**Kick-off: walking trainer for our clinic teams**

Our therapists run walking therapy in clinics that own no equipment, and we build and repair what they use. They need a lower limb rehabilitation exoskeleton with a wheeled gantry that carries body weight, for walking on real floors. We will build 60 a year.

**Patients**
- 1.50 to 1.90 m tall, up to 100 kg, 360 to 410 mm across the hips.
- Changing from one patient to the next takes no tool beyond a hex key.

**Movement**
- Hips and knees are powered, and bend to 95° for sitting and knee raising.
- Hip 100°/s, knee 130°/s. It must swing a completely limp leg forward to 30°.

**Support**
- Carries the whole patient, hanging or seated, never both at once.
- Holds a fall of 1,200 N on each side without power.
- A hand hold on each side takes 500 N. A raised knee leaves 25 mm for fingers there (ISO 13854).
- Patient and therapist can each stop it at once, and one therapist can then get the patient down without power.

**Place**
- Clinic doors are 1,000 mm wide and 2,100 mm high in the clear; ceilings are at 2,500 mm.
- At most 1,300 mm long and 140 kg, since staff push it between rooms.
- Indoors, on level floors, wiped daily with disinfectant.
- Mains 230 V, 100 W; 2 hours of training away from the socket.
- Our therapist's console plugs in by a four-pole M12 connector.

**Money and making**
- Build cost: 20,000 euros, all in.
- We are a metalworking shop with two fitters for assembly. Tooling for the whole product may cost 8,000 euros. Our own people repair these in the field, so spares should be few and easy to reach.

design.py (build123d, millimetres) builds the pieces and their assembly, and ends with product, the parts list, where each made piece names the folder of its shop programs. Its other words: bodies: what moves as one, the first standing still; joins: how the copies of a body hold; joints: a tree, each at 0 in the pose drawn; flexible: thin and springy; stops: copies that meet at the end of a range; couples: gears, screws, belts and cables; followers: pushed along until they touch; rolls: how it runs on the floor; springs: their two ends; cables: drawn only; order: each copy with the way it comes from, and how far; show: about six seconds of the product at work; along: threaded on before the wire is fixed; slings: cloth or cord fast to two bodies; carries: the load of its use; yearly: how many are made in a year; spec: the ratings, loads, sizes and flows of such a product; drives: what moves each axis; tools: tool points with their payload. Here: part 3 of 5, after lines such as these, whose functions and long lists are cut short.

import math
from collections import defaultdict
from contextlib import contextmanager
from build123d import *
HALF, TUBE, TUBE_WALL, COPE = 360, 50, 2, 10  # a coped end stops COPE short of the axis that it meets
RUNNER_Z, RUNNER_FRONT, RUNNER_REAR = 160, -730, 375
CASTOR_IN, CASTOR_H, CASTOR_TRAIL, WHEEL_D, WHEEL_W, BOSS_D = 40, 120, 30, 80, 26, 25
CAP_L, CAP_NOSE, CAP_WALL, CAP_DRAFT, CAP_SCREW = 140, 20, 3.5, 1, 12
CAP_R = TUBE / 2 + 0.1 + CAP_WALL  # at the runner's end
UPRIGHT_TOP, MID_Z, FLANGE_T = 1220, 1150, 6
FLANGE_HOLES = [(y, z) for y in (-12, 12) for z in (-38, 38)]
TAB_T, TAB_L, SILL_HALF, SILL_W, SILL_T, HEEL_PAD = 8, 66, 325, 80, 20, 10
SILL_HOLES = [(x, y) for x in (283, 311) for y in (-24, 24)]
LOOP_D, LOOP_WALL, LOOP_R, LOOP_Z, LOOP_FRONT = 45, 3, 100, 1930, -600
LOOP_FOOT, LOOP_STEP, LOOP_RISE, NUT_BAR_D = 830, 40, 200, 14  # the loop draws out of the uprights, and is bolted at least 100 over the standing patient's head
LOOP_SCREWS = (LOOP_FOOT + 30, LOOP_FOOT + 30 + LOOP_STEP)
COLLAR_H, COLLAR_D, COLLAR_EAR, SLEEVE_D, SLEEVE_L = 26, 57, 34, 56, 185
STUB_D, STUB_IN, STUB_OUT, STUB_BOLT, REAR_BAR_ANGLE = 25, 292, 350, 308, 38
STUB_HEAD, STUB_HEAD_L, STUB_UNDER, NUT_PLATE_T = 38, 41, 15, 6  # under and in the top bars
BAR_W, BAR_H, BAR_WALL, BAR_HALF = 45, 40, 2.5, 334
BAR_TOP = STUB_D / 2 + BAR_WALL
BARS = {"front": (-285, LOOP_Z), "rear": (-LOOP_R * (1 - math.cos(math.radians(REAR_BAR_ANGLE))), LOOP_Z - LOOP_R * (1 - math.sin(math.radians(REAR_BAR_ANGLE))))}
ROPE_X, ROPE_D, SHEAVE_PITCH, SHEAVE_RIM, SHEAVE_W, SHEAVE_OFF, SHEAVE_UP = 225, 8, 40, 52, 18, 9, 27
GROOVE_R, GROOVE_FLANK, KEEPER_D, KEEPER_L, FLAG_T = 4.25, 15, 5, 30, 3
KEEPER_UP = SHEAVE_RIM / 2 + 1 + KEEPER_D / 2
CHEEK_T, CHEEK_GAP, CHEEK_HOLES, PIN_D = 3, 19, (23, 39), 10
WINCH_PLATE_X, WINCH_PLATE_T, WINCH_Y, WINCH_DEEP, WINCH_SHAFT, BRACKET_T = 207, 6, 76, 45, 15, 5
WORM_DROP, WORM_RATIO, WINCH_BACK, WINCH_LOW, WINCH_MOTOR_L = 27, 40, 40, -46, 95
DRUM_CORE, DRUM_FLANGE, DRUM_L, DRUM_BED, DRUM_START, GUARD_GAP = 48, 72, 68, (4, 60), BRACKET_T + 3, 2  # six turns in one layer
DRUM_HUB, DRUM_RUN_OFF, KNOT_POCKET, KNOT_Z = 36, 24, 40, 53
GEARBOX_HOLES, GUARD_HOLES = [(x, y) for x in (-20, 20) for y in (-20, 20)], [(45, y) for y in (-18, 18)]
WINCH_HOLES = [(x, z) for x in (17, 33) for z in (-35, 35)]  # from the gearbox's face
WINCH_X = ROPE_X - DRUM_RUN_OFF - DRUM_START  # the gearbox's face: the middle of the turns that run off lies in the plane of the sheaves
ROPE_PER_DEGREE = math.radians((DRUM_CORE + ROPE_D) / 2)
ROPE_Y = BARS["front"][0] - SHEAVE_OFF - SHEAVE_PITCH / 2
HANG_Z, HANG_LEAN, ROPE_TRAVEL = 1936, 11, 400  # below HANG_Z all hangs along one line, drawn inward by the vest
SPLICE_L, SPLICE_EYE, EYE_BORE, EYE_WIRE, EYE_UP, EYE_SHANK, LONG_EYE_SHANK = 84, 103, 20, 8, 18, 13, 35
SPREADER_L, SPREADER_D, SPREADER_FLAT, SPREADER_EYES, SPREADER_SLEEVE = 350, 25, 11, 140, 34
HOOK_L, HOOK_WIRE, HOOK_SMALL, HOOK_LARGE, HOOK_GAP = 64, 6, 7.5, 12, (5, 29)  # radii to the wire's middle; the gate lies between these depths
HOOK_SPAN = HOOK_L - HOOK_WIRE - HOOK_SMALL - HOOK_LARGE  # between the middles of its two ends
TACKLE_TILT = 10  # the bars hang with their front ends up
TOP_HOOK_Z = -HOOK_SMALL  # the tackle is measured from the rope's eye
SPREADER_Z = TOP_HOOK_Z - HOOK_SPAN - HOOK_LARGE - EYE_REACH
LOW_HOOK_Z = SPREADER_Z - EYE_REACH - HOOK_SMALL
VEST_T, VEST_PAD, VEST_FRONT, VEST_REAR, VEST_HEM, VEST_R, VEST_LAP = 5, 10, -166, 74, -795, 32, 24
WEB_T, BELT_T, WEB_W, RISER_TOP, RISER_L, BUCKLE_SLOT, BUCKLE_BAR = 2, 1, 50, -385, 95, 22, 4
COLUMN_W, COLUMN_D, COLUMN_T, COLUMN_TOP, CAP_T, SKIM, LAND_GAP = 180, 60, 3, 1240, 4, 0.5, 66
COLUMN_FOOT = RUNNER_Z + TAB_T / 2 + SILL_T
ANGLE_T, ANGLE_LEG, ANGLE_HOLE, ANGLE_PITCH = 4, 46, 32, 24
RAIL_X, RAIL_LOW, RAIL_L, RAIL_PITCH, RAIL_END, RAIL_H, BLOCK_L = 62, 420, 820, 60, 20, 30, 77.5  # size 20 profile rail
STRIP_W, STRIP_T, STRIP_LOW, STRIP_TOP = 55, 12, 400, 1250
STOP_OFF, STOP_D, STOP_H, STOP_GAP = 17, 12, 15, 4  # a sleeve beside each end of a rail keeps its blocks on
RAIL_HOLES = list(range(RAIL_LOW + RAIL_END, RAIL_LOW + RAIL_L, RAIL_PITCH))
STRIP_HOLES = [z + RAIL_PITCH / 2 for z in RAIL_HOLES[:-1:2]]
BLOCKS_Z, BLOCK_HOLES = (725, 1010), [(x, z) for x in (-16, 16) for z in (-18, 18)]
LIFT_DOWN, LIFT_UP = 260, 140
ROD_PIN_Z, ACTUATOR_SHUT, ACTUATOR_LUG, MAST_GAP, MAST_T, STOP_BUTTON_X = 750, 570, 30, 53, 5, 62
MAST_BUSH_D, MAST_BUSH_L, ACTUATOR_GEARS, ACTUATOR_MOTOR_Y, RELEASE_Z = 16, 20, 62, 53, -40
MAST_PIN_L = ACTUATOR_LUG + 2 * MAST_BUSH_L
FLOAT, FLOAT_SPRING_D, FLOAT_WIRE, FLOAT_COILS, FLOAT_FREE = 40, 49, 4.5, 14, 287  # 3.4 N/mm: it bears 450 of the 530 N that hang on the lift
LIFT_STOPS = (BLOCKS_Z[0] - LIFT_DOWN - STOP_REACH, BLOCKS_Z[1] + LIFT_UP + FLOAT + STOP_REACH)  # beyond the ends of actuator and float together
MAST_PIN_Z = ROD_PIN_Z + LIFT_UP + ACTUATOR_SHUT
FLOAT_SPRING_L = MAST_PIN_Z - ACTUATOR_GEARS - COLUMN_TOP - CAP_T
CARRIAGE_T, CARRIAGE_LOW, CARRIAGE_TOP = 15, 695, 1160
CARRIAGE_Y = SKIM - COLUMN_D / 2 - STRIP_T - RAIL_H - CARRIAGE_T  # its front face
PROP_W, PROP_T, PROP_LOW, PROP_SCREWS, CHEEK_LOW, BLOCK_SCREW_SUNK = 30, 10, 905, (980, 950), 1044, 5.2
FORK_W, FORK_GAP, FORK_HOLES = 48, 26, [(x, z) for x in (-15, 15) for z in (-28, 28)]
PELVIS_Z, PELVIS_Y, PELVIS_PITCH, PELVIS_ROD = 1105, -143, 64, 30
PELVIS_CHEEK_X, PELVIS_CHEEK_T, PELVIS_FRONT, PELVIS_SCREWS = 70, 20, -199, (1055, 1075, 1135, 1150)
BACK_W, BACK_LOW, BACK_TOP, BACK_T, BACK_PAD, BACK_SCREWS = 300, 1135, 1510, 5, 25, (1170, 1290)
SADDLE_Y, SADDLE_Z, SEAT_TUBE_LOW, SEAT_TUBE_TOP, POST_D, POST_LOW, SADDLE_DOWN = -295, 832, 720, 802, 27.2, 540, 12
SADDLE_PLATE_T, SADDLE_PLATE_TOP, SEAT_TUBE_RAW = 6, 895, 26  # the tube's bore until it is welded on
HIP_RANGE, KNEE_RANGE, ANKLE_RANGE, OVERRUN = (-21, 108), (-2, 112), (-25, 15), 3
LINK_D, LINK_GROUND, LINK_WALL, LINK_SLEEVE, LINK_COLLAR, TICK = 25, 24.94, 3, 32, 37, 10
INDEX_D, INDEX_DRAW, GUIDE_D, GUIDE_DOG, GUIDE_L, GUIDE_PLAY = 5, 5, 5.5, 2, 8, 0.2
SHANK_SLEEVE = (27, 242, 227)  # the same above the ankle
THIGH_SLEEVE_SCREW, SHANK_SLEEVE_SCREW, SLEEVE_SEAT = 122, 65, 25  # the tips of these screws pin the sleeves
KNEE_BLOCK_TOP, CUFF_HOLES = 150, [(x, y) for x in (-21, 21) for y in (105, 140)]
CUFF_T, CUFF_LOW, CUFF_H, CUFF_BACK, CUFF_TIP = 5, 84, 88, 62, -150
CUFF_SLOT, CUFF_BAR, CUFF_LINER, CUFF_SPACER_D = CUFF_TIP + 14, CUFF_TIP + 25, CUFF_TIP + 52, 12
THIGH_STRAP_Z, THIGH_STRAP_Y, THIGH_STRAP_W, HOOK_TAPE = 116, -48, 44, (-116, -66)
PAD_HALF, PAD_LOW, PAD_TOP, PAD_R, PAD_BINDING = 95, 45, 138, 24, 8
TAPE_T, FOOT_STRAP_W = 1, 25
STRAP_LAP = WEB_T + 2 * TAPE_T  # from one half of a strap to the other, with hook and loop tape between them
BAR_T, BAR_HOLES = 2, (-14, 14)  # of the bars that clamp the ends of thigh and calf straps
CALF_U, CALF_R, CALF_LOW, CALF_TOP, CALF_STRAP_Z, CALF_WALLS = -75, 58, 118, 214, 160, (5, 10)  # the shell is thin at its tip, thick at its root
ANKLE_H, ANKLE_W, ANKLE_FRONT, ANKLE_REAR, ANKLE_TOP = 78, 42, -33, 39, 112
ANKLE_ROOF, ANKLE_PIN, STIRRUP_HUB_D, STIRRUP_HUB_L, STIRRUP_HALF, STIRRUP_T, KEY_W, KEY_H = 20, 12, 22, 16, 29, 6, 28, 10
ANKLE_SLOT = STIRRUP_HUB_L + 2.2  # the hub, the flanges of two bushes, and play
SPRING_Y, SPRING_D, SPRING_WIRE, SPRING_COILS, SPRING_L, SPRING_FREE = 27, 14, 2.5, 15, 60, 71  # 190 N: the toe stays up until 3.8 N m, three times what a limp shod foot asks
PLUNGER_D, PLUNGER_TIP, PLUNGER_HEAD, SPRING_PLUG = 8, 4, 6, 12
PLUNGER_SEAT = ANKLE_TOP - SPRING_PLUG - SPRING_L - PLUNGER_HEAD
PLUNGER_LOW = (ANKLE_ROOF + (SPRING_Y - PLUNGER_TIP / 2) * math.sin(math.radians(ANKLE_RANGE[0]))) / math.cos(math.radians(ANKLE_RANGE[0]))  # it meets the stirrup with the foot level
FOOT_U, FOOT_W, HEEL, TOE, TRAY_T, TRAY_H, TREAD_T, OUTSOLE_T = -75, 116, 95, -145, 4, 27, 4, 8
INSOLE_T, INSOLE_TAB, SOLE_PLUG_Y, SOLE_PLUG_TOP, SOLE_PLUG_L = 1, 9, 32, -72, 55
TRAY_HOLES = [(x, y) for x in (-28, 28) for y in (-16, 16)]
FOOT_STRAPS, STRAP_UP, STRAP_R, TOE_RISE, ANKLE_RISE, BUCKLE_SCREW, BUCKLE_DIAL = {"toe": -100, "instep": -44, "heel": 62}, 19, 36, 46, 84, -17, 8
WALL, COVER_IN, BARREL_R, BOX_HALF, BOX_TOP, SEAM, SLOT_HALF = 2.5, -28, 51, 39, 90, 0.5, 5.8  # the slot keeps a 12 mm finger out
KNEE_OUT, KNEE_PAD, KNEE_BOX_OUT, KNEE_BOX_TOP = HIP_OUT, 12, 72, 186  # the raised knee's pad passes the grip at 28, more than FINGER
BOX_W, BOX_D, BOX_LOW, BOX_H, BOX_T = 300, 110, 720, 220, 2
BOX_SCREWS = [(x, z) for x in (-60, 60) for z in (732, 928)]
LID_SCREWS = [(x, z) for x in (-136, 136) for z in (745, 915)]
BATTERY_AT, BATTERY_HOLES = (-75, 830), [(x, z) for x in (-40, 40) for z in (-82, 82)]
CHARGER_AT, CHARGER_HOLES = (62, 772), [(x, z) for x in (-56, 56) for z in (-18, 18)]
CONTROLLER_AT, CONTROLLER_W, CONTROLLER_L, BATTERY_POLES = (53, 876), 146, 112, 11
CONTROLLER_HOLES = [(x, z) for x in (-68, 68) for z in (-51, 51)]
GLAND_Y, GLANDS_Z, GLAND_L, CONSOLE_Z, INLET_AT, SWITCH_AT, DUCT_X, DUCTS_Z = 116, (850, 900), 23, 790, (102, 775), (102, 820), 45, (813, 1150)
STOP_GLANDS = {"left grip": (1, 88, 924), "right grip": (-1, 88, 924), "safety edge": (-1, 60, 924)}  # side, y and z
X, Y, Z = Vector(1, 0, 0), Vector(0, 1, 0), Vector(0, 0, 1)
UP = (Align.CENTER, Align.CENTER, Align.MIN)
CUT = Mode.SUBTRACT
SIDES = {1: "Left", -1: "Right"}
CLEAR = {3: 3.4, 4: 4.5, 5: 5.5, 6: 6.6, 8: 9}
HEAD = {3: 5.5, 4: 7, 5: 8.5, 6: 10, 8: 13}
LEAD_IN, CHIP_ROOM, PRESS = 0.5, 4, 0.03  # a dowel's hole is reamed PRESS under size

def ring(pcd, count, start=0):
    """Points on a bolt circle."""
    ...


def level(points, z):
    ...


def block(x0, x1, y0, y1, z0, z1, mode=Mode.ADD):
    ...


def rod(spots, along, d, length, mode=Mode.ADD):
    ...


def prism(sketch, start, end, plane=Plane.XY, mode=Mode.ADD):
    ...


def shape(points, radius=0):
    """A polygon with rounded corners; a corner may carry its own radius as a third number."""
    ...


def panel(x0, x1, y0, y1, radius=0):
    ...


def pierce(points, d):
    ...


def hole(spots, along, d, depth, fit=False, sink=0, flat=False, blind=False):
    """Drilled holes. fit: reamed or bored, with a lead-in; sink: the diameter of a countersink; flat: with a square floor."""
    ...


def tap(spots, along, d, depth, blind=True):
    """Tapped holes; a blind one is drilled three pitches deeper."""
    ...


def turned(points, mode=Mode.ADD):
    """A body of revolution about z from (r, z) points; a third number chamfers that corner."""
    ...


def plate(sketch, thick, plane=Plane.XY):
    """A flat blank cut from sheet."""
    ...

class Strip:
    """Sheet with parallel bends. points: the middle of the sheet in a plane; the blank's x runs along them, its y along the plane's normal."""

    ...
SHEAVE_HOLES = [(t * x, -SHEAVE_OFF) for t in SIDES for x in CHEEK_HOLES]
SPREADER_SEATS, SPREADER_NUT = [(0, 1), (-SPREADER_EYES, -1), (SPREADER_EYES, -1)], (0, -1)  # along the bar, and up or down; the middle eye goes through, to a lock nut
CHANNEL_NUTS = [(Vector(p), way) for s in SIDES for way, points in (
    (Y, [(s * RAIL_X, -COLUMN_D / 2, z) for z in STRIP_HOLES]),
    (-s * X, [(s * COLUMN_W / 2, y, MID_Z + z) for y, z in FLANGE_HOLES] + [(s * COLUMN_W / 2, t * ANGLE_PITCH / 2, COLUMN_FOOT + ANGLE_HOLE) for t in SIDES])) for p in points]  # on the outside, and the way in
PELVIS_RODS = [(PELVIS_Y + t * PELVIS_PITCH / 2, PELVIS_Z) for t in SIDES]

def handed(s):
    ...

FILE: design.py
def make_link_sleeve(sizes, fixing, across):
    """Its collar takes the guide screw behind, and the index pin on either side."""
    low, top, clamp = sizes
    bore, r, collar = LINK_D / 2, LINK_SLEEVE / 2 - 0.02, LINK_COLLAR / 2
    with BuildPart() as p:
        turned([(bore, low, 0.5), (r, low, 0.8), (r, clamp - 11), (collar, clamp - 11, 1), (collar, clamp + 11, 1), (r, clamp + 11), (r, top, 0.8), (bore, top, 0.5)])
        hole([(0, 0, top)], -Z, LINK_D, top - low, fit=True, sink=-1)
        tap([(0, collar, clamp)], -Y, 8, 8, blind=False)
        for s in SIDES:
            tap([(s * collar, 0, clamp)], -s * X, 10, 8, blind=False)
            hole([across * s * r + Z * fixing], -s * across, 6.1, 5)
    return p.part


def make_guide_screw():
    """ISO 4028 M8: its short dog point, at z = 0, runs in the tube's slot, just off the floor."""
    with BuildPart() as p:
        turned([(0, 0), (GUIDE_D / 2, 0, 0.2), (GUIDE_D / 2, GUIDE_DOG), (4, GUIDE_DOG), (4, GUIDE_L, 0.8), (0, GUIDE_L)])
        with BuildSketch(Plane.XY.offset(GUIDE_L)):
            RegularPolygon(2, 6, major_radius=False)
        extrude(amount=-3, mode=CUT)
    return p.part


def make_index_body():
    """Seats on the collar at z = 0."""
    with BuildPart() as p:
        turned([(INDEX_D / 2 + 0.02, -5.5), (5, -5.5, 0.5), (5, 0), (6.5, 0), (6.5, 12, 0.5), (INDEX_D / 2 + 0.02, 12)])
    return p.part


def make_index_pin():
    """Its lever draws it out on a cam; let go, its spring drops it into the next hole."""
    with BuildPart() as p:
        turned([(0, -10), (INDEX_D / 2, -10, 0.5), (INDEX_D / 2, 12), (5.5, 12), (5.5, 19, 1), (0, 19)])
        prism(shape([(0, 13), (30, 15, 1.5), (30, 19, 1.5), (0, 18)]), -3, 3, Plane.XZ)
    return p.part


def make_thigh_cuff(s):
    u = COVER_IN - CUFF_T / 2
    strip = Strip([(s * u, -31), (s * u, 46), (s * -62, CUFF_BACK), (s * CUFF_TIP, CUFF_BACK)], CUFF_T, 6)
    with BuildSketch() as flat:
        add(panel(0, strip.length, CUFF_LOW, CUFF_LOW + CUFF_H, 4))
        with Locations((strip.length + CUFF_TIP - CUFF_SLOT, THIGH_STRAP_Z)):
            RectangleRounded(6, THIGH_STRAP_W + 4, 1.5, mode=CUT)
    with BuildPart() as p:
        strip.fold(flat.sketch)
        hole([(s * (COVER_IN - CUFF_T), y, z) for y, z in CUFF_HOLES], s * X, CLEAR[5], CUFF_T, sink=11.3)
        tap([(s * CUFF_BAR, CUFF_BACK + CUFF_T / 2, THIGH_STRAP_Z + z) for z in BAR_HOLES], -Y, 4, CUFF_T, blind=False)
    return p.part


def make_thigh_liner():
    with BuildPart() as p:
        plate(panel(-33, 33, CUFF_LOW + 2, CUFF_LOW + CUFF_H - 2, 6), 8, Plane.XZ)
    return p.part


def make_thigh_strap():
    """Loop-faced webbing: from its bar through the cuff's slot, round the thigh and the knee's box; turned over for the right leg.
    Drawn at its tightest, 400 round: on the box's hook tape alone it goes round 600."""
    back, tip, out = CUFF_BACK + (CUFF_T + WEB_T) / 2, CUFF_TIP - 8, KNEE_BOX_OUT + 1.5 * WEB_T
    path = [(CUFF_BAR + 8, back), (CUFF_SLOT, back), (CUFF_SLOT, CUFF_BACK - 14), (tip, 0), (-112, THIGH_STRAP_Y), (out, THIGH_STRAP_Y), (out, BOX_HALF + 5), (HOOK_TAPE[1] + 8, back + WEB_T), (HOOK_TAPE[0], back + WEB_T)]
    with BuildPart() as p:
        Strip(path, WEB_T, [2, 10, 40, 25, 6, 4, 20]).band(-THIGH_STRAP_W / 2, THIGH_STRAP_W / 2, [(8, z) for z in BAR_HOLES], CLEAR[4])
    return p.part


def make_strap_bar():
    with BuildSketch() as flat:
        RectangleRounded(THIGH_STRAP_W, 12, 3)
        pierce([(x, 0) for x in BAR_HOLES], CLEAR[4])
    with BuildPart() as p:
        plate(flat.sketch, BAR_T)
    return p.part


def make_hook_tape():
    with BuildPart() as p:
        block(*HOOK_TAPE, 0, WEB_T, -THIGH_STRAP_W / 2, THIGH_STRAP_W / 2)
    return p.part


def pad_outline(inset=0):
    return panel(inset - PAD_HALF, PAD_HALF - inset, PAD_LOW + inset, PAD_TOP - inset, PAD_R - inset)


def make_thigh_pad():
    with BuildPart() as p:
        plate(pad_outline(), VEST_T, Plane.XZ)
    return p.part


def make_pad_binding():
    with BuildSketch() as flat:
        add(pad_outline())
        add(pad_outline(PAD_BINDING), mode=CUT)
    with BuildPart() as p:
        plate(flat.sketch, BELT_T, Plane.XZ)
    return p.part


CALF_TIP, CALF_BOSS = CALF_U - CALF_R - 7, -25


def make_calf_cuff(s):
    """Shut in between the ankle housing and the sleeve's collar; its key lies in the housing's slot."""
    (tip, root), top = CALF_WALLS, SHANK_SLEEVE[2] - 11.3
    with BuildSketch() as shell:
        with Locations((CALF_U + (root - tip) / 2, 0)):
            Circle(CALF_R + (root + tip) / 2)
        pierce([(CALF_U, 0)], 2 * CALF_R)
        add(panel(-200, 0, -100, 0), mode=CUT)
        add(panel(CALF_TIP, CALF_U - CALF_R, -22, 6, 2))
    with BuildPart() as p:
        turned([(0, ANKLE_TOP), (21, ANKLE_TOP), (23, ANKLE_TOP + 12), (23, CALF_TOP - 8), (25, CALF_TOP - 8, 0.8), (25, top, 2), (0, top)])
        prism(shell.sketch, CALF_LOW, CALF_TOP - 6)
        block(-11, 11, CALF_BOSS, -10, CALF_STRAP_Z - WEB_W / 2, CALF_STRAP_Z + WEB_W / 2)
        block(0.15 - KEY_W / 2, KEY_W / 2 - 0.15, CALF_BOSS, -10, ANKLE_TOP - KEY_H + 0.5, CALF_STRAP_Z - WEB_W / 2)
        rod([(0, 0, 0)], Z, LINK_SLEEVE + 0.4, 300, CUT)
        rod([(0, CALF_BOSS, CALF_STRAP_Z + z) for z in BAR_HOLES], Y, 5, 7, CUT)  # heat-set inserts
        rod([(CALF_TIP, -10, CALF_STRAP_Z + z) for z in BAR_HOLES], X, 5, 7, CUT)
        handed(s)
    return p.part


def make_calf_liner():
    half, mid = math.radians(62), CALF_R - 3
    end = Vector(mid * math.sin(half), mid * math.cos(half)) + Vector(math.cos(half), -math.sin(half)) * 2
    with BuildPart() as p:
        Strip([(-end.X, end.Y), (0, mid / math.cos(half)), end], 6, CALF_R - 6).band(CALF_LOW + 2, CALF_TOP - 8)
    return p.part


def round_shin(lift, thick, start, end):
    """The way and the radii of a layer that lies so far outside the inner calf strap, from y = start at the cuff's tip to y = end at its tube."""
    tip, front = CALF_TIP - WEB_T / 2 - lift, -66 - lift
    corner = Vector(-62 + lift * math.tan(math.radians(22.5)), front)
    return [(tip, start), (tip, front), corner, corner + Vector(1, 1) * (end - front)], [r + lift - thick / 2 for r in (46, 31)]


def make_calf_strap(outer):
    """The inner half starts at the cuff's tip; the outer half starts at its tube, and laps over the inner."""
    boss = CALF_BOSS - WEB_T / 2
    if outer:
        path, radii = round_shin(STRAP_LAP, WEB_T, -17, boss)
        strip, screw = Strip([(11, boss), *path[::-1]], WEB_T, [8, *radii[::-1]]), 11
    else:
        path, radii = round_shin(0, WEB_T, 0, boss - 12)
        strip, screw = Strip(path, WEB_T, radii), 10
    with BuildPart() as p:
        strip.band(-WEB_W / 2, WEB_W / 2, [(screw, z) for z in BAR_HOLES], CLEAR[4])
    return p.part


def tape_lift(loop):
    """From the middle of a strap's under half to that of the hook tape on it, or of the loop tape on the half that laps over."""
    return (WEB_T + TAPE_T) / 2 + TAPE_T * loop


def make_calf_tape(loop):
    """A lap of 145 by 50 holds 580 N; the knee's peak torque pulls 215 N in the strap."""
    path, radii = round_shin(tape_lift(loop), TAPE_T, -18, -42)
    with BuildPart() as p:
        Strip(path, TAPE_T, radii).band(-WEB_W / 2, WEB_W / 2)
    return p.part


def make_ankle_housing():
    half, low = ANKLE_W / 2, -16
    side = [(-14, low, 8), (14, low, 8), (ANKLE_REAR, 12, 15), (ANKLE_REAR, ANKLE_TOP, 3), (ANKLE_FRONT + 8, ANKLE_TOP), (ANKLE_FRONT, ANKLE_TOP - 22, 30), (ANKLE_FRONT, 12, 15)]
    with BuildPart() as p:
        prism(shape(side), -half, half, Plane.YZ)
        block(-ANKLE_SLOT / 2, ANKLE_SLOT / 2, ANKLE_FRONT, ANKLE_REAR, low, ANKLE_ROOF, CUT)
        block(-KEY_W / 2, KEY_W / 2, ANKLE_FRONT, 0, ANKLE_TOP - KEY_H, ANKLE_TOP, CUT)
        hole([(half, 0, 0)], -X, ANKLE_PIN + 2, ANKLE_W, fit=True)
        hole([(0, 0, ANKLE_TOP)], -Z, LINK_SLEEVE, ANKLE_TOP - SHANK_SLEEVE[0], fit=True, flat=True)
        hole([(0, SPRING_Y, ANKLE_TOP)], -Z, SPRING_D + 0.5, ANKLE_TOP - PLUNGER_SEAT, flat=True)
        tap([(0, SPRING_Y, ANKLE_TOP)], -Z, 16, SPRING_PLUG + 4)
        hole([(0, SPRING_Y, ANKLE_ROOF)], Z, PLUNGER_D, PLUNGER_SEAT - ANKLE_ROOF, fit=True, sink=-1)
        for s in SIDES:
            tap([(s * half, 0, SHANK_SLEEVE_SCREW)], -s * X, 6, 6, blind=False)
    return p.part


def make_ankle_plunger():
    """Its head seats in the housing with the foot level, so the spring lifts the toe that far and no further."""
    stem, head = PLUNGER_D / 2 - 0.03, SPRING_D / 2
    with BuildPart() as p:
        turned([(0, PLUNGER_LOW), (stem, PLUNGER_LOW, stem - PLUNGER_TIP / 2), (stem, PLUNGER_SEAT), (head, PLUNGER_SEAT, 0.3), (head, PLUNGER_SEAT + PLUNGER_HEAD, 0.3), (0, PLUNGER_SEAT + PLUNGER_HEAD)])
    return p.part

def make_spring_plug():
    """Sets the spring's preload."""
    with BuildPart() as p:
        turned([(0, -SPRING_PLUG), (8, -SPRING_PLUG, 0.8), (8, 0, 0.8), (0, 0)])
        with BuildSketch():
            RegularPolygon(4, 6, major_radius=False)
        extrude(amount=-6, mode=CUT)
    return p.part


def make_ankle_bush():
    bore, seat = ANKLE_PIN / 2 + 0.02, ANKLE_PIN / 2 + 1.015
    with BuildPart() as p:
        turned([(bore, -11), (seat, -11, 0.4), (seat, 0), (10, 0), (10, 1), (bore, 1)])
    return p.part


def make_dowel_pin(d, length):
    with BuildPart() as p:
        turned([(0, 0), (d / 2, 0, 0.5), (d / 2, length, 0.5), (0, length)])
    return p.part


TRAY_Z = -ANKLE_H - TREAD_T - INSOLE_T - TRAY_T  # its underside


def make_stirrup(s):
    """Each flank of its head lies flat on the fork's roof at one end of the range."""
    low, reach = TRAY_Z - STIRRUP_T / 2, FOOT_U - 40
    strip = Strip([(0, ANKLE_ROOF), (0, low), (s * reach, low)], STIRRUP_T, 8, Plane.XZ)
    flank = lambda end, along: tuple(Vector(along, ANKLE_ROOF).rotate(Axis.Z, end))[:2]
    down, up = ANKLE_RANGE
    head = [(-STIRRUP_HALF, 0), flank(up, -26), flank(up, -5), flank(down, 5), flank(down, 33), (ANKLE_REAR - 1, -2), (STIRRUP_HALF, -20)]
    with BuildSketch() as flat:
        add(shape([(ANKLE_ROOF - z, -y) for y, z in head] + [(strip.length, -STIRRUP_HALF, 6), (strip.length, STIRRUP_HALF, 6)]))
        pierce([(ANKLE_ROOF, 0)], STIRRUP_HUB_D + 0.2)
        with Locations((strip.x(1, -FOOT_U), 0)):
            RectangleRounded(40, 30, 8, mode=CUT)  # lightens the foot between the tray's screws
    with BuildPart() as p:
        strip.fold(flat.sketch)
        tap([(s * FOOT_U + x, y, TRAY_Z) for x, y in TRAY_HOLES], -Z, 5, STIRRUP_T, blind=False)
    return p.part


def make_stirrup_hub():
    r, half = STIRRUP_HUB_D / 2, STIRRUP_HUB_L / 2
    with BuildPart() as p:
        turned([(0, -half), (r, -half, 0.5), (r, half, 0.5), (0, half)])
        hole([(0, 0, half)], -Z, ANKLE_PIN - PRESS, STIRRUP_HUB_L, fit=True)
    return p.part


def make_insole():
    """Tells the controller when heel and forefoot bear weight; its lead starts at the heel."""
    half = FOOT_W / 2 - 11
    with BuildPart() as p:
        prism(panel(-half, half, TOE + 2, HEEL - 1, 14), 0, INSOLE_T)
        block(-7, 7, HEEL - INSOLE_TAB + 1, HEEL - 1, 0, INSOLE_T + TREAD_T)
    return p.part


def make_sole_plug():
    """Both halves, screwed together; hangs from z = 0."""
    with BuildPart() as p:
        turned([(0, 0), (3, 0), (4.5, -8), (4.5, -22), (5, -22), (5, -33), (4.5, -33), (4.5, 8 - SOLE_PLUG_L), (3, -SOLE_PLUG_L), (0, -SOLE_PLUG_L)])
    return p.part


def make_foot_tray():
    x, r = (FOOT_W - TRAY_T) / 2, 5
    strip = Strip([(-x, TRAY_H), (-x, TRAY_T / 2), (x, TRAY_T / 2), (x, TRAY_H)], TRAY_T, r, Plane.XZ)
    middle, floor = strip.length / 2, FOOT_W / 2 - TRAY_T - r - 0.5
    with BuildSketch() as flat:  # the blank's y runs toward the toe
        add(panel(middle - floor, middle + floor, -HEEL, -TOE, 14))
        add(panel(0, strip.length, -FOOT_STRAPS["heel"] - 14, 26 - FOOT_STRAPS["toe"], 4))
    with BuildPart() as p:
        strip.fold(flat.sketch)
        hole(level(TRAY_HOLES, TRAY_T), -Z, CLEAR[5], TRAY_T, sink=11.3)
        for s in SIDES:
            tap([(s * FOOT_W / 2, y, STRAP_UP) for y in FOOT_STRAPS.values()], -s * X, 4, TRAY_T, blind=False)
    return p.part


def make_tread():
    half = FOOT_W / 2 - 8
    with BuildSketch() as flat:
        add(panel(-half, half, TOE, HEEL - INSOLE_TAB, 14))
        with Locations((0, (TOE + HEEL - INSOLE_TAB) / 2)):
            with GridLocations(0, 14, 1, 15):
                SlotOverall(2 * half - 18, 6, mode=CUT)
    with BuildPart() as p:
        plate(flat.sketch, TREAD_T)
    return p.part


def make_outsole():
    """Notched for the stirrup; turned over for the other foot."""
    half = FOOT_W / 2 - 6
    with BuildSketch() as flat:
        add(panel(-half, half, TOE - 2, HEEL + 2, 16))
        add(panel(-42, half + 5, -STIRRUP_HALF - 1, STIRRUP_HALF + 1, 3), mode=CUT)
    with BuildPart() as p:
        plate(flat.sketch, OUTSOLE_T)
    return p.part


STRAP_X, STRAP_TAIL = (FOOT_W + WEB_T) / 2, 13  # a strap's screw is at z = 0, so far from its end


def make_heel_strap():
    strip = Strip([(-STRAP_X, -STRAP_TAIL), (-STRAP_X, ANKLE_RISE), (STRAP_X, ANKLE_RISE), (STRAP_X, -STRAP_TAIL)], WEB_T, STRAP_R, Plane.XZ)
    with BuildPart() as p:
        strip.band(-FOOT_STRAP_W / 2, FOOT_STRAP_W / 2, [(STRAP_TAIL, 0), (strip.length - STRAP_TAIL, 0)], CLEAR[4])
    return p.part


def over_instep(lift, thick, start=ANKLE_RISE - 40, end=ANKLE_RISE - 40):
    """A layer that lies so far outside the lower instep strap, from z = start on the side of its screw to z = end on the other."""
    near, far, top = STRAP_X + lift, STRAP_LAP - STRAP_X - lift, ANKLE_RISE + lift
    return Strip([(near, start), (near, top), (far, top), (far, end)], thick, STRAP_R + lift + (WEB_T - thick) / 2, Plane.XZ)


def make_instep_strap(upper):
    """Each half starts at one side of the tray; the upper laps over the lower."""
    strip = over_instep(STRAP_LAP, WEB_T, end=-STRAP_TAIL) if upper else over_instep(0, WEB_T, start=-STRAP_TAIL)
    with BuildPart() as p:
        strip.band(-FOOT_STRAP_W / 2, FOOT_STRAP_W / 2, [(strip.length - STRAP_TAIL if upper else STRAP_TAIL, 0)], CLEAR[4])
    return p.part


def make_instep_tape(loop):
    with BuildPart() as p:
        over_instep(tape_lift(loop), TAPE_T).band(-FOOT_STRAP_W / 2, FOOT_STRAP_W / 2)
    return p.part


def make_toe_strap(tongue):
    """The half that carries the buckle, or the tongue that goes into it."""
    s, top, end = (1, TOE_RISE + 2 * WEB_T, -2) if tongue else (-1, TOE_RISE, 20)
    strip = Strip([(s * STRAP_X, -STRAP_TAIL), (s * STRAP_X, top), (end, top)], WEB_T, STRAP_R - 8, Plane.XZ)
    with BuildPart() as p:
        strip.band(-20, 20, [(STRAP_TAIL, 0)] + [(strip.length - end + BUCKLE_SCREW, 0)] * (not tongue), CLEAR[4])
    return p.part


def make_toe_buckle():
    with BuildPart() as p:
        prism(panel(-23, 23, -23, 23, 8), 0, 8)
        rod([(BUCKLE_DIAL, 0, 8)], Z, 20, 4)
        block(-6, 23, -20.2, 20.2, WEB_T, 2 * WEB_T, CUT)
        rod([(BUCKLE_SCREW, 0, 0)], Z, 4, 8, CUT)
    return p.part


def make_toe_dial():
    with BuildPart() as p:
        turned([(10, 8), (13.5, 8), (13.5, 13, 1), (10, 13)])
    return p.part



BOX_FLOOR = COLUMN_D / 2 + BOX_T
GLANDS = [(s, GLAND_Y, z) for s in SIDES for z in GLANDS_Z] + list(STOP_GLANDS.values())
BOX_STANDOFFS = [(x + dx, z + dz) for (x, z), holes in ((BATTERY_AT, BATTERY_HOLES), (CHARGER_AT, CHARGER_HOLES), (CONTROLLER_AT, CONTROLLER_HOLES)) for dx, dz in holes]
EARTH_AT, BOND_AT, LID_EARTH_AT = (128, 735), (100, 730), (112, 738)  # studs for the mains earth and for both ends of the lid's lead; box and lid are passivated, which conducts


def make_box_tray():
    x, y0, y1 = (BOX_W - BOX_T) / 2, (COLUMN_D + BOX_T) / 2, COLUMN_D / 2 + BOX_D - BOX_T / 2
    strip = Strip([(22 - x, y1), (-x, y1), (-x, y0), (x, y0), (x, y1), (x - 22, y1)], BOX_T, BOX_T)
    middle = strip.length / 2
    side = lambda s, y: middle + s * (strip.x(3, y - y0) - middle)
    with BuildSketch() as flat:
        add(panel(0, strip.length, BOX_LOW, BOX_LOW + BOX_H))
        pierce([(middle + u, z) for u, z in BOX_SCREWS], CLEAR[6])
        pierce([(middle + u, z) for u, z in BOX_STANDOFFS], 4.2)
        pierce([(middle + u, z) for u, z in (EARTH_AT, BOND_AT)], 4)
        pierce([(middle + DUCT_X, DUCTS_Z[0])], 14)
        pierce([(side(s, y), z) for s, y, z in GLANDS], 16.2)
        pierce([(side(-1, GLAND_Y), CONSOLE_Z)], 12.4)
        pierce([(middle + math.copysign(strip.x(4, x - abs(u)) - middle, u), z) for u, z in LID_SCREWS], 5.4)
        with Locations((side(1, INLET_AT[0]), INLET_AT[1])):
            Rectangle(27.5, 47.5, mode=CUT)  # IEC 60320 C14 with fuse and switch
        with Locations((side(1, SWITCH_AT[0]), SWITCH_AT[1])):
            Rectangle(19.3, 13, mode=CUT)  # rocker switch 21 x 15
    with BuildPart() as p:
        strip.fold(flat.sketch)
    return p.part


def make_box_lid():
    back, top, low = COLUMN_D / 2 + BOX_D + BOX_T / 2, BOX_LOW + BOX_H + BOX_T / 2 + 2, BOX_LOW - BOX_T / 2 - 2
    strip = Strip([(COLUMN_D / 2 + 0.5, top), (back, top), (back, low), (COLUMN_D / 2 + 0.5, low)], BOX_T, BOX_T, Plane.YZ)
    with BuildSketch() as flat:
        add(panel(0, strip.length, -BOX_W / 2, BOX_W / 2, 2))
        pierce([(strip.x(1, top - z), x) for x, z in LID_SCREWS], CLEAR[4])
        pierce([(strip.x(1, top - LID_EARTH_AT[1]), LID_EARTH_AT[0])], 4)
        with Locations(*[(strip.x(1, top - z), 70) for z in (775, 885)]):
            with GridLocations(9, 0, 6, 1):
                SlotOverall(70, 3, rotation=90, mode=CUT)
    with BuildPart() as p:
        strip.fold(flat.sketch)
    return p.part


def make_flanged_case(w, h, deep, holes):
    """A battery or charger on its base plate."""
    x, y = (max(size / 2, max(abs(q[k]) for q in holes) + 5) for k, size in enumerate((w, h)))
    with BuildPart() as p:
        prism(panel(-x, x, -y, y, 3), 0, 2)
        prism(panel(-w / 2, w / 2, -h / 2, h / 2, 5), 2, deep)
        rod(level(holes, 0), Z, CLEAR[3], 2, CUT)
    return p.part


def make_grommet(sheet):
    with BuildPart() as p:
        turned([(4.2, -sheet - 2), (8, -sheet - 2, 1), (8, -sheet), (7, -sheet), (7, 0), (9, 0), (9, 2, 1), (4.2, 2)])
    return p.part


def make_cable_gland():
    with BuildPart() as p:  # M16 x 1.5
        turned([(0, -7), (8, -7, 0.7), (8, 0), (9.4, 0), (9.4, GLAND_L, 3.5), (0, GLAND_L)])
        for start, end in ((1, 5.5), (6.5, 15)):
            prism(shape(ring(22, 6)), start, end)
        Hole(4)
    return p.part


def make_earth_lug():
    with BuildPart() as p:
        Cylinder(4, 0.8, align=UP)
        block(-2, 2, 0, 9, 0, 0.8)
        rod([(0, 8, 2)], Y, 4, 10)
        rod([(0, 0, 0)], Z, 4.3, 0.8, CUT)
    return p.part


def make_mains_inlet():
    with BuildPart() as p:
        block(-13.6, 13.6, -23.6, 23.6, -26, 0)
        prism(panel(-16, 16, -26, 26, 2), 0, 3)
        for s in SIDES:  # snap catches
            prism(shape([(s * 13.6, -BOX_T - 0.05), (s * 14.3, -BOX_T - 0.05), (s * 13.6, -9)]), -8, 8, Plane.XZ)
        block(-12, 12, -21, -4, -14, 3, CUT)
        block(-9, 9, 9, 21, 3, 6)
    return p.part


def make_power_switch():
    with BuildPart() as p:
        block(-9.5, 9.5, -6.35, 6.35, -11, 0)
        prism(panel(-10.5, 10.5, -7.5, 7.5, 1), 0, 2)
        prism(shape([(-8, 2), (8, 2), (8, 5), (0, 3), (-8, 3)]), -5, 5, Plane.XZ)
        for s in SIDES:  # snap catches and terminals
            prism(shape([(s * 9.5, -BOX_T - 0.05), (s * 10.2, -BOX_T - 0.05), (s * 9.5, -8)]), -4, 4, Plane.XZ)
            block(s * 3.1, s * 3.9, -2.4, 2.4, -17, -11)
    return p.part


def make_mains_connector():
    with BuildPart() as p:  # IEC 60320 C13
        block(-12.02, 12.02, -21, -4, -14, 26)
        rod([(0, -12.5, 26)], Z, 11, 18)
    return p.part


def make_mains_plug():
    with BuildPart() as p:
        prism(shape([(0, -17, 3), (24, -17, 8), (46, -6, 2), (46, 6, 2), (24, 17, 8), (0, 17, 3)]), 0, 24)
        for y, z in ((-8, 8), (8, 8), (0, 18)):
            block(-18, 0, y - 0.75, y + 0.75, z - 3, z + 3)
    return p.part


# ---------------------------------------------------------------- Standard fasteners

def make_screw(standard, d, length):
    head, key = HEAD[d] / 2, {3: 2.5, 4: 3, 5: 4, 6: 5, 8: 6}[d]
    shank = [(0, -length), (d / 2, -length, 0.1 * d)]
    crown = {"ISO4762": [(d / 2, 0), (head, 0), (head, d, 0.1 * d), (0, d)],
             "ISO7380": [(d / 2, 0), (0.95 * d if d < 6 else 5.25, 0), (0.86 * d, 0.22 * d), (0.45 * d, 0.55 * d), (0, 0.55 * d)],
             "ISO10642": [(d / 2, -0.62 * d), (1.12 * d, 0), (0, 0)],
             "ISO4026": [(d / 2, 0, 0.1 * d), (0, 0)]}[standard]
    with BuildPart() as p:
        turned(shank + crown)
        with BuildSketch(Plane.XY.offset(crown[-1][1])):
            RegularPolygon(key / 2 if standard == "ISO4762" else key / 3, 6, major_radius=False)
        extrude(amount=-0.4 * d, mode=CUT)
    return p.part


def make_tapping_screw():
    with BuildPart() as p:
        turned([(0, -9.5), (0.4, -9.5), (2.1, -6.1), (2.1, 0), (4, 0), (4, 2), (2.6, 3.5), (0, 3.5)])
        for x, y in ((2, 0.4), (0.4, 2)):
            block(-x, x, -y, y, 2, 3.5, CUT)
    return p.part


def make_nut(d, flats, high, crown=0, domed=False):
    r = 0.475 * flats
    with BuildPart() as p:
        with BuildSketch():
            RegularPolygon(flats / 2, 6, major_radius=False)
        extrude(amount=high)
        if crown:
            rod([(0, 0, high)], Z, 2 * r, crown)
            fillet(p.edges().sort_by(Axis.Z)[-1], r - 0.2 if domed else 0.6)
        rod([(0, 0, 0)], Z, d, 1.2 * d if domed else high + crown, CUT)
    return p.part


def make_bushing(bore, steps):
    """A standoff, clinch nut or insert from (diameter, start, end) steps."""
    with BuildPart() as p:
        for d, start, end in steps:
            rod([(0, 0, start)], Z, d, end - start)
        Hole(bore / 2)
    return p.part


# ---------------------------------------------------------------- Where each copy stands, on which body, and at which step

places, bodies, joins, steps = defaultdict(list), defaultdict(list), [], [[]]
joints, couples, followers, stops, drives, springs, cables, slings = [], [], [], [], [], [], [], []
WASHER_T = 1.6
SCREW_NAMES = {"ISO4762": "Screw", "ISO7380": "Button screw", "ISO10642": "Sunk screw", "ISO4026": "Set screw"}


def xyz(v):
    return [round(c, 4) + 0.0 for c in Vector(v)]


def at(point, z=Z, x=None):
    return Location(Plane(point, x_dir=x, z_dir=z))


def spot(frame, point=(0, 0, 0)):
    return xyz((frame * Pos(Vector(point))).position)


def heading(frame, way):
    return xyz(Vector(spot(frame, way)) - frame.position)


def put(name, where, body, way=None, travel=60, unit=False, **how):
    """Adds copies of a piece, coming from way (else along their own z). unit: they come with the step before."""
    where = where if isinstance(where, list) else [where]
    names = [f"{name}-{len(places[name]) + k + 1}" for k in range(len(where))]
    places[name] += where
    bodies[body] += names
    if unit:
        steps[-1][-1]["put"] += names
    elif not steps[-1]:
        steps[-1].append({"put": names[:]})
    else:
        steps[-1].append({"put": names[:], **(how or {"from": xyz(way or heading(where[0], Z)), "travel": travel})})
    return names if len(names) > 1 else names[0]


def screws(size, frame, points, out, body, standard="ISO4762", travel=0):
    """Screws whose heads bear at those points of a frame and look out that way. Each goes in with medium thread locker."""
    return put(f"{SCREW_NAMES[standard]} M{size}", [frame * at(p, out) for p in points], body, travel=travel or int(size.partition("x")[2]) + 3)


def on_washers(size, points, out):
    """Screws of the frame, each on a washer."""
    put(f"Washer M{size[0]}", [at(p, out) for p in points], "frame", travel=8)
    screws(size, O, [Vector(p) + out * WASHER_T for p in points], out, "frame")


@contextmanager
def group(name, way=None, travel=0, **how):
    steps.append([])
    yield
    inner = steps.pop()
    steps[-1] += [{"group": name, "steps": inner}, {"put": ["@" + name], **(how or {"from": xyz(way), "travel": travel} if steps[-1] else {})}]


def join(kind, base, *others):
    joins.extend([name, base, kind] for other in others for name in (other if isinstance(other, list) else [other]))


def joint(name, kind, on, moves, frame, axis, span=None, **more):
    joints.append({"name": name, "type": kind, "on": on, "moves": moves, "at": spot(frame), "axis": heading(frame, axis), **({"range": list(span)} if span else {}), **more})


def cable(d, finish, *points):
    """Each point: body, frame, place and direction in that frame."""
    cables.append({"d": d, "finish": finish, "through": [[body, spot(frame, p), xyz(Vector(heading(frame, way)).normalized())] for body, frame, p, way in points]})


def run(body, frame, *points):
    return [(body, frame, p, way) for p, way in points]


O = Location()
BLACK = "black rubber"
CASTORS = []


def build_base():
    put("Sill", Pos(0, 0, COLUMN_FOOT - SILL_T / 2), "frame")
    for s, side in SIDES.items():
        foot, flip = Pos(s * HALF, 0, RUNNER_Z), Rot(0, 0, 90 - 90 * s)
        ends = {"front": (RUNNER_FRONT, 1), "rear": (RUNNER_REAR, -1)}
        with group(f"{side} side frame", -Z, 30):  # MIG welded in a jig
            runner = put("Runner", foot, "frame")
            bosses = put("Castor boss", [Pos(s * HALF, y + t * CASTOR_IN, CASTOR_H) for y, t in ends.values()], "frame", -Z, 70)
            upright = put("Upright", foot, "frame", Z)
            brace = put("Brace", foot, "frame", Z - Y)
            tab = put("Sill tab", Pos(0, 0, RUNNER_Z - TAB_T / 2) * flip, "frame", -s * X)
            middle = put("Middle tube", Pos(0, 0, MID_Z) * flip, "frame", -s * X)
            flange = put("Middle flange", Pos(s * COLUMN_W / 2, 0, MID_Z) * flip, "frame", -s * X)
            winch = put("Winch plate", Pos(s * WINCH_PLATE_X, TUBE / 2 + WINCH_PLATE_T, MID_Z) * Rot(0, 90 - 90 * s, 0), "frame", Y)
        join("weld", runner, bosses, upright, brace, tab)
        join("weld", upright, brace, middle)
        join("weld", middle, flange, winch)
        on_washers("6x30", [(s * x, y, COLUMN_FOOT) for x, y in SILL_HOLES], Z)
        for end, (y, t) in ends.items():
            name, cap, stem = f"{side.lower()} {end}", Pos(s * HALF, y, RUNNER_Z) * Rot(0, 0, 90 - 90 * t), Pos(s * HALF, y + t * CASTOR_IN, 0)
            put("End cap", cap, "frame", -t * Y, CAP_L)
            for k in SIDES:
                put("Tapping screw", cap * at((k * (CAP_R + 0.28), CAP_SCREW, 0), k * X), "frame", travel=12)
            axle = stem * at((0, -CASTOR_TRAIL, WHEEL_D / 2), X)
            put("Castor stem", stem, "frame", -Z, 30)
            put("Castor fork", stem, f"{name} fork", unit=True)
            put("Castor hub cap", [stem * at((k * 18, -CASTOR_TRAIL, WHEEL_D / 2), k * X) for k in SIDES], f"{name} fork", unit=True)
            CASTORS.append([f"{name} wheel", put("Castor wheel", axle, f"{name} wheel", unit=True)])
            joint(f"{name} swivel", "hinge", "frame", f"{name} fork", stem * Pos(0, 0, CASTOR_H - 15), Z)
            joint(f"{name} wheel", "hinge", f"{name} fork", f"{name} wheel", axle, Z)


def build_column():
    front, mast = -COLUMN_D / 2, (MAST_GAP / 2, -MAST_GAP / 2 - MAST_T)
    with group("column", -Y, 120):
        channel = put("Column channel", O, "frame")
        for way in (Y, X, -X):
            join("press", channel, put("Clinch nut M6", [at(p + way * COLUMN_T, way) for p, inward in CHANNEL_NUTS if inward == way], "frame", travel=6))
        with group("column back", Y, 60):
            back = put("Column back", Pos(0, -front, 0), "frame")
            join("press", back, put("Clinch nut M6", [at((x, -front - COLUMN_T, z), -Y) for x, z in BOX_SCREWS], "frame", travel=6))
        cap = put("Column cap", Pos(0, 0, COLUMN_TOP), "frame")
        join("weld", channel, back, cap)
        join("weld", cap, put("Mast cheek", [Pos(x, 0, MAST_PIN_Z) for x in mast], "frame"))
        for s in SIDES:
            strip = at((s * RAIL_X, front + SKIM, 0), -Y, X)  # the second rail is set parallel by running the carriage along it before its screws are tightened
            rail = strip * Pos(0, 0, STRIP_T)
            put("Rail strip", strip * Pos(0, 0, STRIP_T / 2), "frame")
            screws("6x16", strip, [(0, z, STRIP_T - 6.5) for z in STRIP_HOLES], Z, "frame")
            put("Rail", rail, "frame")
            screws("5x20", rail, [(0, z, 9) for z in RAIL_HOLES], Z, "frame")
            for z in BLOCKS_Z:
                put("Rail block", rail * Pos(0, z, 0), "carriage", Z, RAIL_LOW + RAIL_L + 45 - z)
            put("Stop sleeve", [rail * Pos(STOP_OFF, z, 0) for z in LIFT_STOPS], "frame", travel=20)
            screws("6x25", rail, [(STOP_OFF, z, STOP_H) for z in LIFT_STOPS], Z, "frame")
        join("snap", back, put("Column grommet", at((DUCT_X, -front, DUCTS_Z[1]), Y), "frame", travel=8))
        for s in SIDES:
            button = Pos(s * STOP_BUTTON_X, 0, COLUMN_TOP + CAP_T)
            put("Stop button", button, "frame", travel=20)
            put("Stop button nut", button * at((0, 0, -CAP_T), -Z), "frame", path=[[0, 0, -10], [0, 60, 0]])
            put("Stop contacts", button, "frame", path=[[0, 0, -2], [0, 60, 0]])
    for s in SIDES:
        angle = Pos(s * COLUMN_W / 2, 0, COLUMN_FOOT) * Rot(0, 0, 90 - 90 * s)
        on_washers("6x16", [(s * (COLUMN_W / 2 + FLANGE_T), y, MID_Z + z) for y, z in FLANGE_HOLES], s * X)
        put("Foot angle", angle, "frame", s * X)
        screws("6x16", angle, [(ANGLE_HOLE, t * ANGLE_PITCH / 2, ANGLE_T) for t in SIDES], Z, "frame")
        screws("6x12", angle, [(ANGLE_T, t * ANGLE_PITCH / 2, ANGLE_HOLE) for t in SIDES], X, "frame")
    join("glue", "Sill-1", put("Sill pad", Pos(0, -SILL_W / 2, COLUMN_FOOT - SILL_T), "frame", -Y))
    join("glue", channel, put("Column pad", Pos(0, -COLUMN_D / 2, COLUMN_FOOT + 2), "frame", -Y))


def build_carriage():
    rear, face = CARRIAGE_Y + CARRIAGE_T, CARRIAGE_Y - SADDLE_PLATE_T
    with group("carriage", -Y, 150):
        put("Carriage plate", Pos(0, rear, 0), "carriage")
        with group("pelvis", -Y, 40):
            put("Pelvis cheek", at((PELVIS_CHEEK_X, 0, 0), X, Y), "carriage")
            put("Pelvis rod", [at((0, y, z), X) for y, z in PELVIS_RODS], "carriage", -X, 360)
            put("Pelvis cheek", at((-PELVIS_CHEEK_X, 0, 0), X, Y), "carriage", -X, 220)
            for t, (y, z) in zip(SIDES, PELVIS_RODS):
                screws("6x8", O, [(s * PELVIS_CHEEK_X, y + t * (PELVIS_ROD / 2 + 8), z) for s in SIDES], t * Y, "carriage", "ISO4026")
        screws("6x25", O, [(s * PELVIS_CHEEK_X, rear, z) for s in SIDES for z in PELVIS_SCREWS], Y, "carriage")
        put("Lift fork", Pos(0, 0, ROD_PIN_Z), "carriage", Y)
        with group("saddle bracket", -Y, 40):
            base = put("Saddle plate", Pos(0, CARRIAGE_Y, 0), "carriage")
            arm = put("Saddle arm", O, "carriage", -Y)
            tube = put("Seat tube", Pos(0, SADDLE_Y, SEAT_TUBE_LOW), "carriage", -Y)
            join("weld", arm, base, tube)
        screws("6x30", O, [(x, face, ROD_PIN_Z + z) for x, z in FORK_HOLES], -Y, "carriage")
        screws("6x16", O, [(x, face, SADDLE_PLATE_TOP - 12) for x in (-15, 15)], -Y, "carriage")
    screws("5x16", O, [(s * RAIL_X + x, CARRIAGE_Y + BLOCK_SCREW_SUNK, mid + z) for s in SIDES for mid in BLOCKS_Z for x, z in BLOCK_HOLES], -Y, "carriage", travel=25)
    for s in SIDES:
        prop = at((s * RAIL_X, CARRIAGE_Y - PROP_T / 2, 0), -Y, X)
        put("Cheek prop", prop, "carriage")
        screws("8x20", prop, [(0, PROP_SCREWS[0], PROP_T / 2)], Z, "carriage", "ISO10642")
        screws("4x12", prop, [(0, PROP_SCREWS[1], 0)], Z, "carriage", travel=20)
    seat, release = COLUMN_TOP + CAP_T, at((0, ACTUATOR_MOTOR_Y + 26, MAST_PIN_Z + RELEASE_Z), Y)
    coil = put("Float spring", Pos(0, 0, seat), "frame", Y, 60)  # the actuator's tube guides it, with 1 mm all round
    housing = put("Actuator housing", Pos(0, 0, MAST_PIN_Z), "actuator", travel=800)
    ram = put("Actuator rod", Pos(0, 0, ROD_PIN_Z), "carriage", unit=True)
    knob = put("Lift release", release, "lift release", unit=True)
    put("Rod pin", at((FORK_W / 2, 0, ROD_PIN_Z), X), "carriage", travel=125)
    sliders = [put("Mast bush", at((s * ACTUATOR_LUG / 2, 0, MAST_PIN_Z), s * X), "actuator", travel=25) for s in SIDES]
    put("Mast pin", at((MAST_PIN_L / 2, 0, MAST_PIN_Z), X), "actuator", travel=85)
    put("Lock nut M8", at((-MAST_PIN_L / 2, 0, MAST_PIN_Z), -X), "actuator", travel=16)
    joint("float", "slide", "frame", "actuator", Pos(0, 0, MAST_PIN_Z), Z, (0, FLOAT), holds_by="load")  # the pelvis rides up on the stance leg and sinks between steps
    stops.extend({"joint": "float", "at": end, "between": [sliders[0], "Mast cheek-1"]} for end in (0, FLOAT))
    springs.append({"copy": coil, "from": ["frame", [0, 0, seat]], "to": ["actuator", [0, 0, seat + FLOAT_SPRING_L]]})
    joint("lift release", "slide", "actuator", "lift release", release, Z, (0, 8), holds_by=[knob, housing])
    joint("lift", "slide", "actuator", "carriage", Pos(0, rear, BLOCKS_Z[0]), Z, (-LIFT_DOWN, LIFT_UP))
    stops.extend({"joint": "lift", "at": end, "between": [ram, housing]} for end in (-LIFT_DOWN, LIFT_UP))  # its end switches cut the motor just before
    drives.append({"joint": "lift", "by": [housing, ram], "rated": 3000, "peak": 3000, "speed": 15, "brake": True})

    back = put("Back plate", Pos(0, PELVIS_FRONT, 0), "carriage", -Y)
    screws("5x16", O, [(s * PELVIS_CHEEK_X, PELVIS_FRONT - BACK_T, z) for s in SIDES for z in BACK_SCREWS], -Y, "carriage", "ISO10642")
    join("glue", back, put("Back pad", Pos(0, PELVIS_FRONT - BACK_T, 0), "carriage", -Y))

    collar = put("Seat collar", Pos(0, SADDLE_Y, SEAT_TUBE_TOP - 15), "carriage", travel=20)
    join("clamp", tube, collar)
    with group("saddle", Z, SEAT_TUBE_TOP - POST_LOW + 5):
        post = put("Seat post", Pos(0, SADDLE_Y, POST_LOW), "saddle")
        join("clamp", post, put("Saddle", Pos(0, SADDLE_Y, SADDLE_Z), "saddle"))
    put("Stop washer", Pos(0, SADDLE_Y, POST_LOW - 3), "saddle", -Z, 10)
    screws("8x16", O, [(0, SADDLE_Y, POST_LOW - 3)], -Z, "saddle", "ISO7380")
    joint("saddle height", "slide", "carriage", "saddle", Pos(0, SADDLE_Y, SEAT_TUBE_TOP), Z, (-SADDLE_DOWN, SEAT_TUBE_LOW - POST_LOW), holds_by=[tube, post])  # the collar squeezes the slit tube; open, it lets the post turn too


def build_top():
    with group("top loop", Z, UPRIGHT_TOP - LOOP_FOOT + 10):
        loop = put("Top loop", O, "frame")
        for s in SIDES:
            join("weld", loop, put("Stub", [at((s * STUB_IN, y, z), s * X, s * Y) for y, z in BARS.values()], "frame", -s * X, 20))
        join("weld", loop, put("Nut bar", [Pos(s * HALF, LOOP_D / 2 - LOOP_WALL - NUT_BAR_D / 2, 0) for s in SIDES], "frame", -Z, 100))  # one plug weld each, dressed flush
        join("glue", loop, put("Upright sleeve", [Pos(s * HALF, 0, UPRIGHT_TOP + COLLAR_H / 2) for s in SIDES], "frame", -Z, UPRIGHT_TOP + COLLAR_H + SLEEVE_L - LOOP_FOOT))
    screws("6x16", O, [(s * HALF, TUBE / 2, z) for s in SIDES for z in LOOP_SCREWS], Y, "frame")
    for s in SIDES:
        halves = [Pos(s * HALF, 0, UPRIGHT_TOP) * Rot(0, 0, a) for a in (0, 180)]
        for half in halves:
            join("clamp", loop, put("Collar half", half, "frame", heading(half, Y), 35))
        for half in halves:
            screws("5x16", half, [(COLLAR_EAR + 1, 8, 0)], Y, "frame")
    for (end, (y, z)), t in zip(BARS.items(), (-1, 1)):
        top = z + BAR_TOP
        seats, cheeks = {s: Pos(s * ROPE_X, y + t * SHEAVE_OFF, top) for s in SIDES}, {}
        with group(f"{end} top bar", Z, 45):
            turn = Rot(0, 0, 90 + 90 * t)
            bar = put("Top bar", Pos(0, y, top - BAR_H / 2) * turn, "frame")
            if end == "front":
                join("glue", bar, put("Safety edge", Pos(0, y, top - BAR_H), "frame", -Z, 15))
            for s, seat in seats.items():
                put("Nut plate", Pos(s * ROPE_X, y, top - BAR_WALL - NUT_PLATE_T) * turn, "frame", s * X, 160)
                cheeks[s] = put("Sheave cheek", [seat, seat * Rot(0, 0, 180)], "frame")
                screws("5x12", seat, [(x, 0, CHEEK_T) for x, _ in SHEAVE_HOLES], Z, "frame")
        screws("8x40", O, [(s * STUB_BOLT, y, z - STUB_UNDER) for s in SIDES], -Z, "frame")
        put("Washer M8", [Pos(s * STUB_BOLT, y, top) for s in SIDES], "frame", travel=14)
        put("Dome nut M8", [Pos(s * STUB_BOLT, y, top + WASHER_T) for s in SIDES], "frame", travel=14)
        for s, seat in seats.items():
            name = f"{SIDES[s].lower()} {end} sheave"
            axle = seat * at((0, 0, SHEAVE_UP), s * X, Z)
            put("Sheave", axle, name, Z)
            put("Sheave pin" if t < 0 else "Load pin", axle * Pos(0, 0, CHEEK_GAP / 2 + CHEEK_T), "frame", travel=36)
            put("Lock nut M8", axle * at((0, 0, -CHEEK_GAP / 2 - CHEEK_T), -Z), "frame", travel=16)
            join("press", put("Rope keeper", seat * at((s * (FLAG_T - KEEPER_L) / 2, 0, SHEAVE_UP + KEEPER_UP), s * X), "frame", travel=KEEPER_L + 4), cheeks[s])
            joint(name, "hinge", "frame", name, axle, Z)


def build_winch(s):
    side = SIDES[s].lower()
    winch, body, crank = at((s * WINCH_X, WINCH_Y, MID_Z), s * X, Y), f"{side} drum", f"{side} hand wheel"
    gearbox = Pos(s * (WINCH_X - WINCH_DEEP / 2), WINCH_Y, MID_Z)
    worm = gearbox * at((0, WINCH_BACK, -WORM_DROP), Y)
    with group(f"{side} winch", Y, 60):
        put("Winch bracket", winch, "frame")
        motor = put("Winch motor", gearbox, "frame", -s * X, 65)
        shaft = put("Winch shaft", winch, body, unit=True)
        wheel = put("Winch hand wheel", worm, crank, unit=True)
        screws("5x12", winch, level(GEARBOX_HOLES, BRACKET_T), Z, "frame", "ISO10642")
        drum = put("Drum", winch * Pos(0, 0, DRUM_START), body)
        put("Large washer M6", winch * Pos(0, 0, DRUM_START + DRUM_HUB), body, travel=40)
        screws("6x16", winch, [(0, 0, DRUM_START + DRUM_HUB + WASHER_T)], Z, body, "ISO7380", travel=50)
        put("Drum guard", winch, "frame", travel=80)
        screws("4x10", winch, level(GUARD_HOLES, BRACKET_T + 4), Z, "frame", travel=80)
    screws("5x12", O, [(s * (WINCH_X + x), TUBE / 2, MID_Z + z) for x, z in WINCH_HOLES], -Y, "frame", travel=70)
    joint(f"{side} winch", "hinge", "frame", body, Pos(gearbox.position), -X, (0, ROPE_TRAVEL / ROPE_PER_DEGREE))
    joint(crank, "hinge", "frame", crank, worm, Z)
    drives.append({"joint": f"{side} winch", "by": [motor, shaft], "rated": 40, "peak": 50, "speed": 30, "brake": True})
    couples.append({"follows": crank, "drive": f"{side} winch", "ratio": WORM_RATIO, "between": [wheel, shaft], "unit": True})
    couples.append({"follows": f"{side} rope", "drive": f"{side} winch", "ratio": ROPE_PER_DEGREE, "drum": drum})

def clip_on(name, hook, eye, body, wide):
    """A carabiner, and an eye bolt that goes in at its gate and round into its wide or its narrow end."""
    with group(name, heading(eye, Z), (LONG_EYE_SHANK if wide else EYE_SHANK) + 9):
        ring = put("Carabiner", hook, body)
        gate = put("Carabiner gate", hook, body, unit=True)
        centre, depth = (Vector(HOOK_SMALL - HOOK_LARGE, 0, -HOOK_SPAN), HOOK_SPAN) if wide else (Vector(), 0)
        join("linked", ring, put("Long eye bolt" if wide else "Eye bolt", eye, body, turn={"at": spot(hook, centre), "axis": heading(hook, Y), "angle": -90 if wide else 90},
                                 path=[heading(hook, Z * (depth - sum(HOOK_GAP) / 2)), heading(hook, X * 40)], aside={gate: heading(hook, Y * 30)}))
    return ring


def build_suspension(s):
    side = SIDES[s].lower()
    body = f"{side} spreader"
    hang = Pos(s * ROPE_X, ROPE_Y, HANG_Z) * Rot(0, s * HANG_LEAN, 0)
    tackle, flare = hang * Pos(0, 0, -SPLICE_EYE) * Rot(-TACKLE_TILT, 0, 0), HOOK_LARGE - HOOK_SMALL
    with group(f"{side} spreader bar", -Y, 100):
        bar = tackle * at((-flare, 0, SPREADER_Z), Y, -X)
        core = put("Spreader bar", bar, body)
        join("glue", core, put("Spreader sleeve", bar, body, travel=SPREADER_L + 5))
        _, *hooks = [clip_on(f"{side} hook {k + 1}", tackle * (Pos(0, 0, TOP_HOOK_Z) if up > 0 else Pos(-flare, y, LOW_HOOK_Z)), tackle * at((-flare, y, SPREADER_Z + up * SPREADER_FLAT), up * Z, X), body, up > 0)
                       for k, (y, up) in enumerate(SPREADER_SEATS)]
        put("Lock nut M8", bar * at((0, -SPREADER_FLAT, 0), -Y), body, travel=16)
    end = f"{side} rope end"
    join("glue", put("Rope eye", hang, end, in_place="tied"), put("Splice sleeve", hang, end, heading(hang, Z), SPLICE_L + 2))

    (fy, fz), (ry, rz) = [(y + t * SHEAVE_OFF, z + BAR_TOP + SHEAVE_UP) for (y, z), t in zip(BARS.values(), (-1, 1))]
    r, over, wind = SHEAVE_PITCH / 2, Pos(s * ROPE_X, 0, 0), WINCH_Y - (DRUM_CORE + ROPE_D) / 2
    slope, fall, leave = Vector(0, fy - ry, fz - rz), Vector(0, ry + r - wind, rz - MID_Z), ((0, fy - r, fz), -Z)
    # The rope stretches by a tenth at 800 N, about 6 N/mm: the vest rises and falls with each step, and a fall is caught softly.
    # One rope, drawn in two stretches and without its turns on the drum
    cable(ROPE_D, "black nylon", *run("frame", over, ((0, wind, MID_Z), fall), ((0, ry + r, rz + 1), fall), ((0, ry + 2, rz + r), slope), ((0, fy + 2, fz + r), slope), leave))
    cable(ROPE_D, "black nylon", ("frame", over, *leave), (end, hang, (0, 0, 0), -Z))
    joint(f"{side} rope", "cord", "frame", end, Pos(s * ROPE_X, ROPE_Y, fz), -Z, (0, ROPE_TRAVEL))
    joint(f"{side} tackle", "ball", end, body, tackle, Z, slack=True)
    return hang * Pos(-2 * flare, 0, 0), hooks
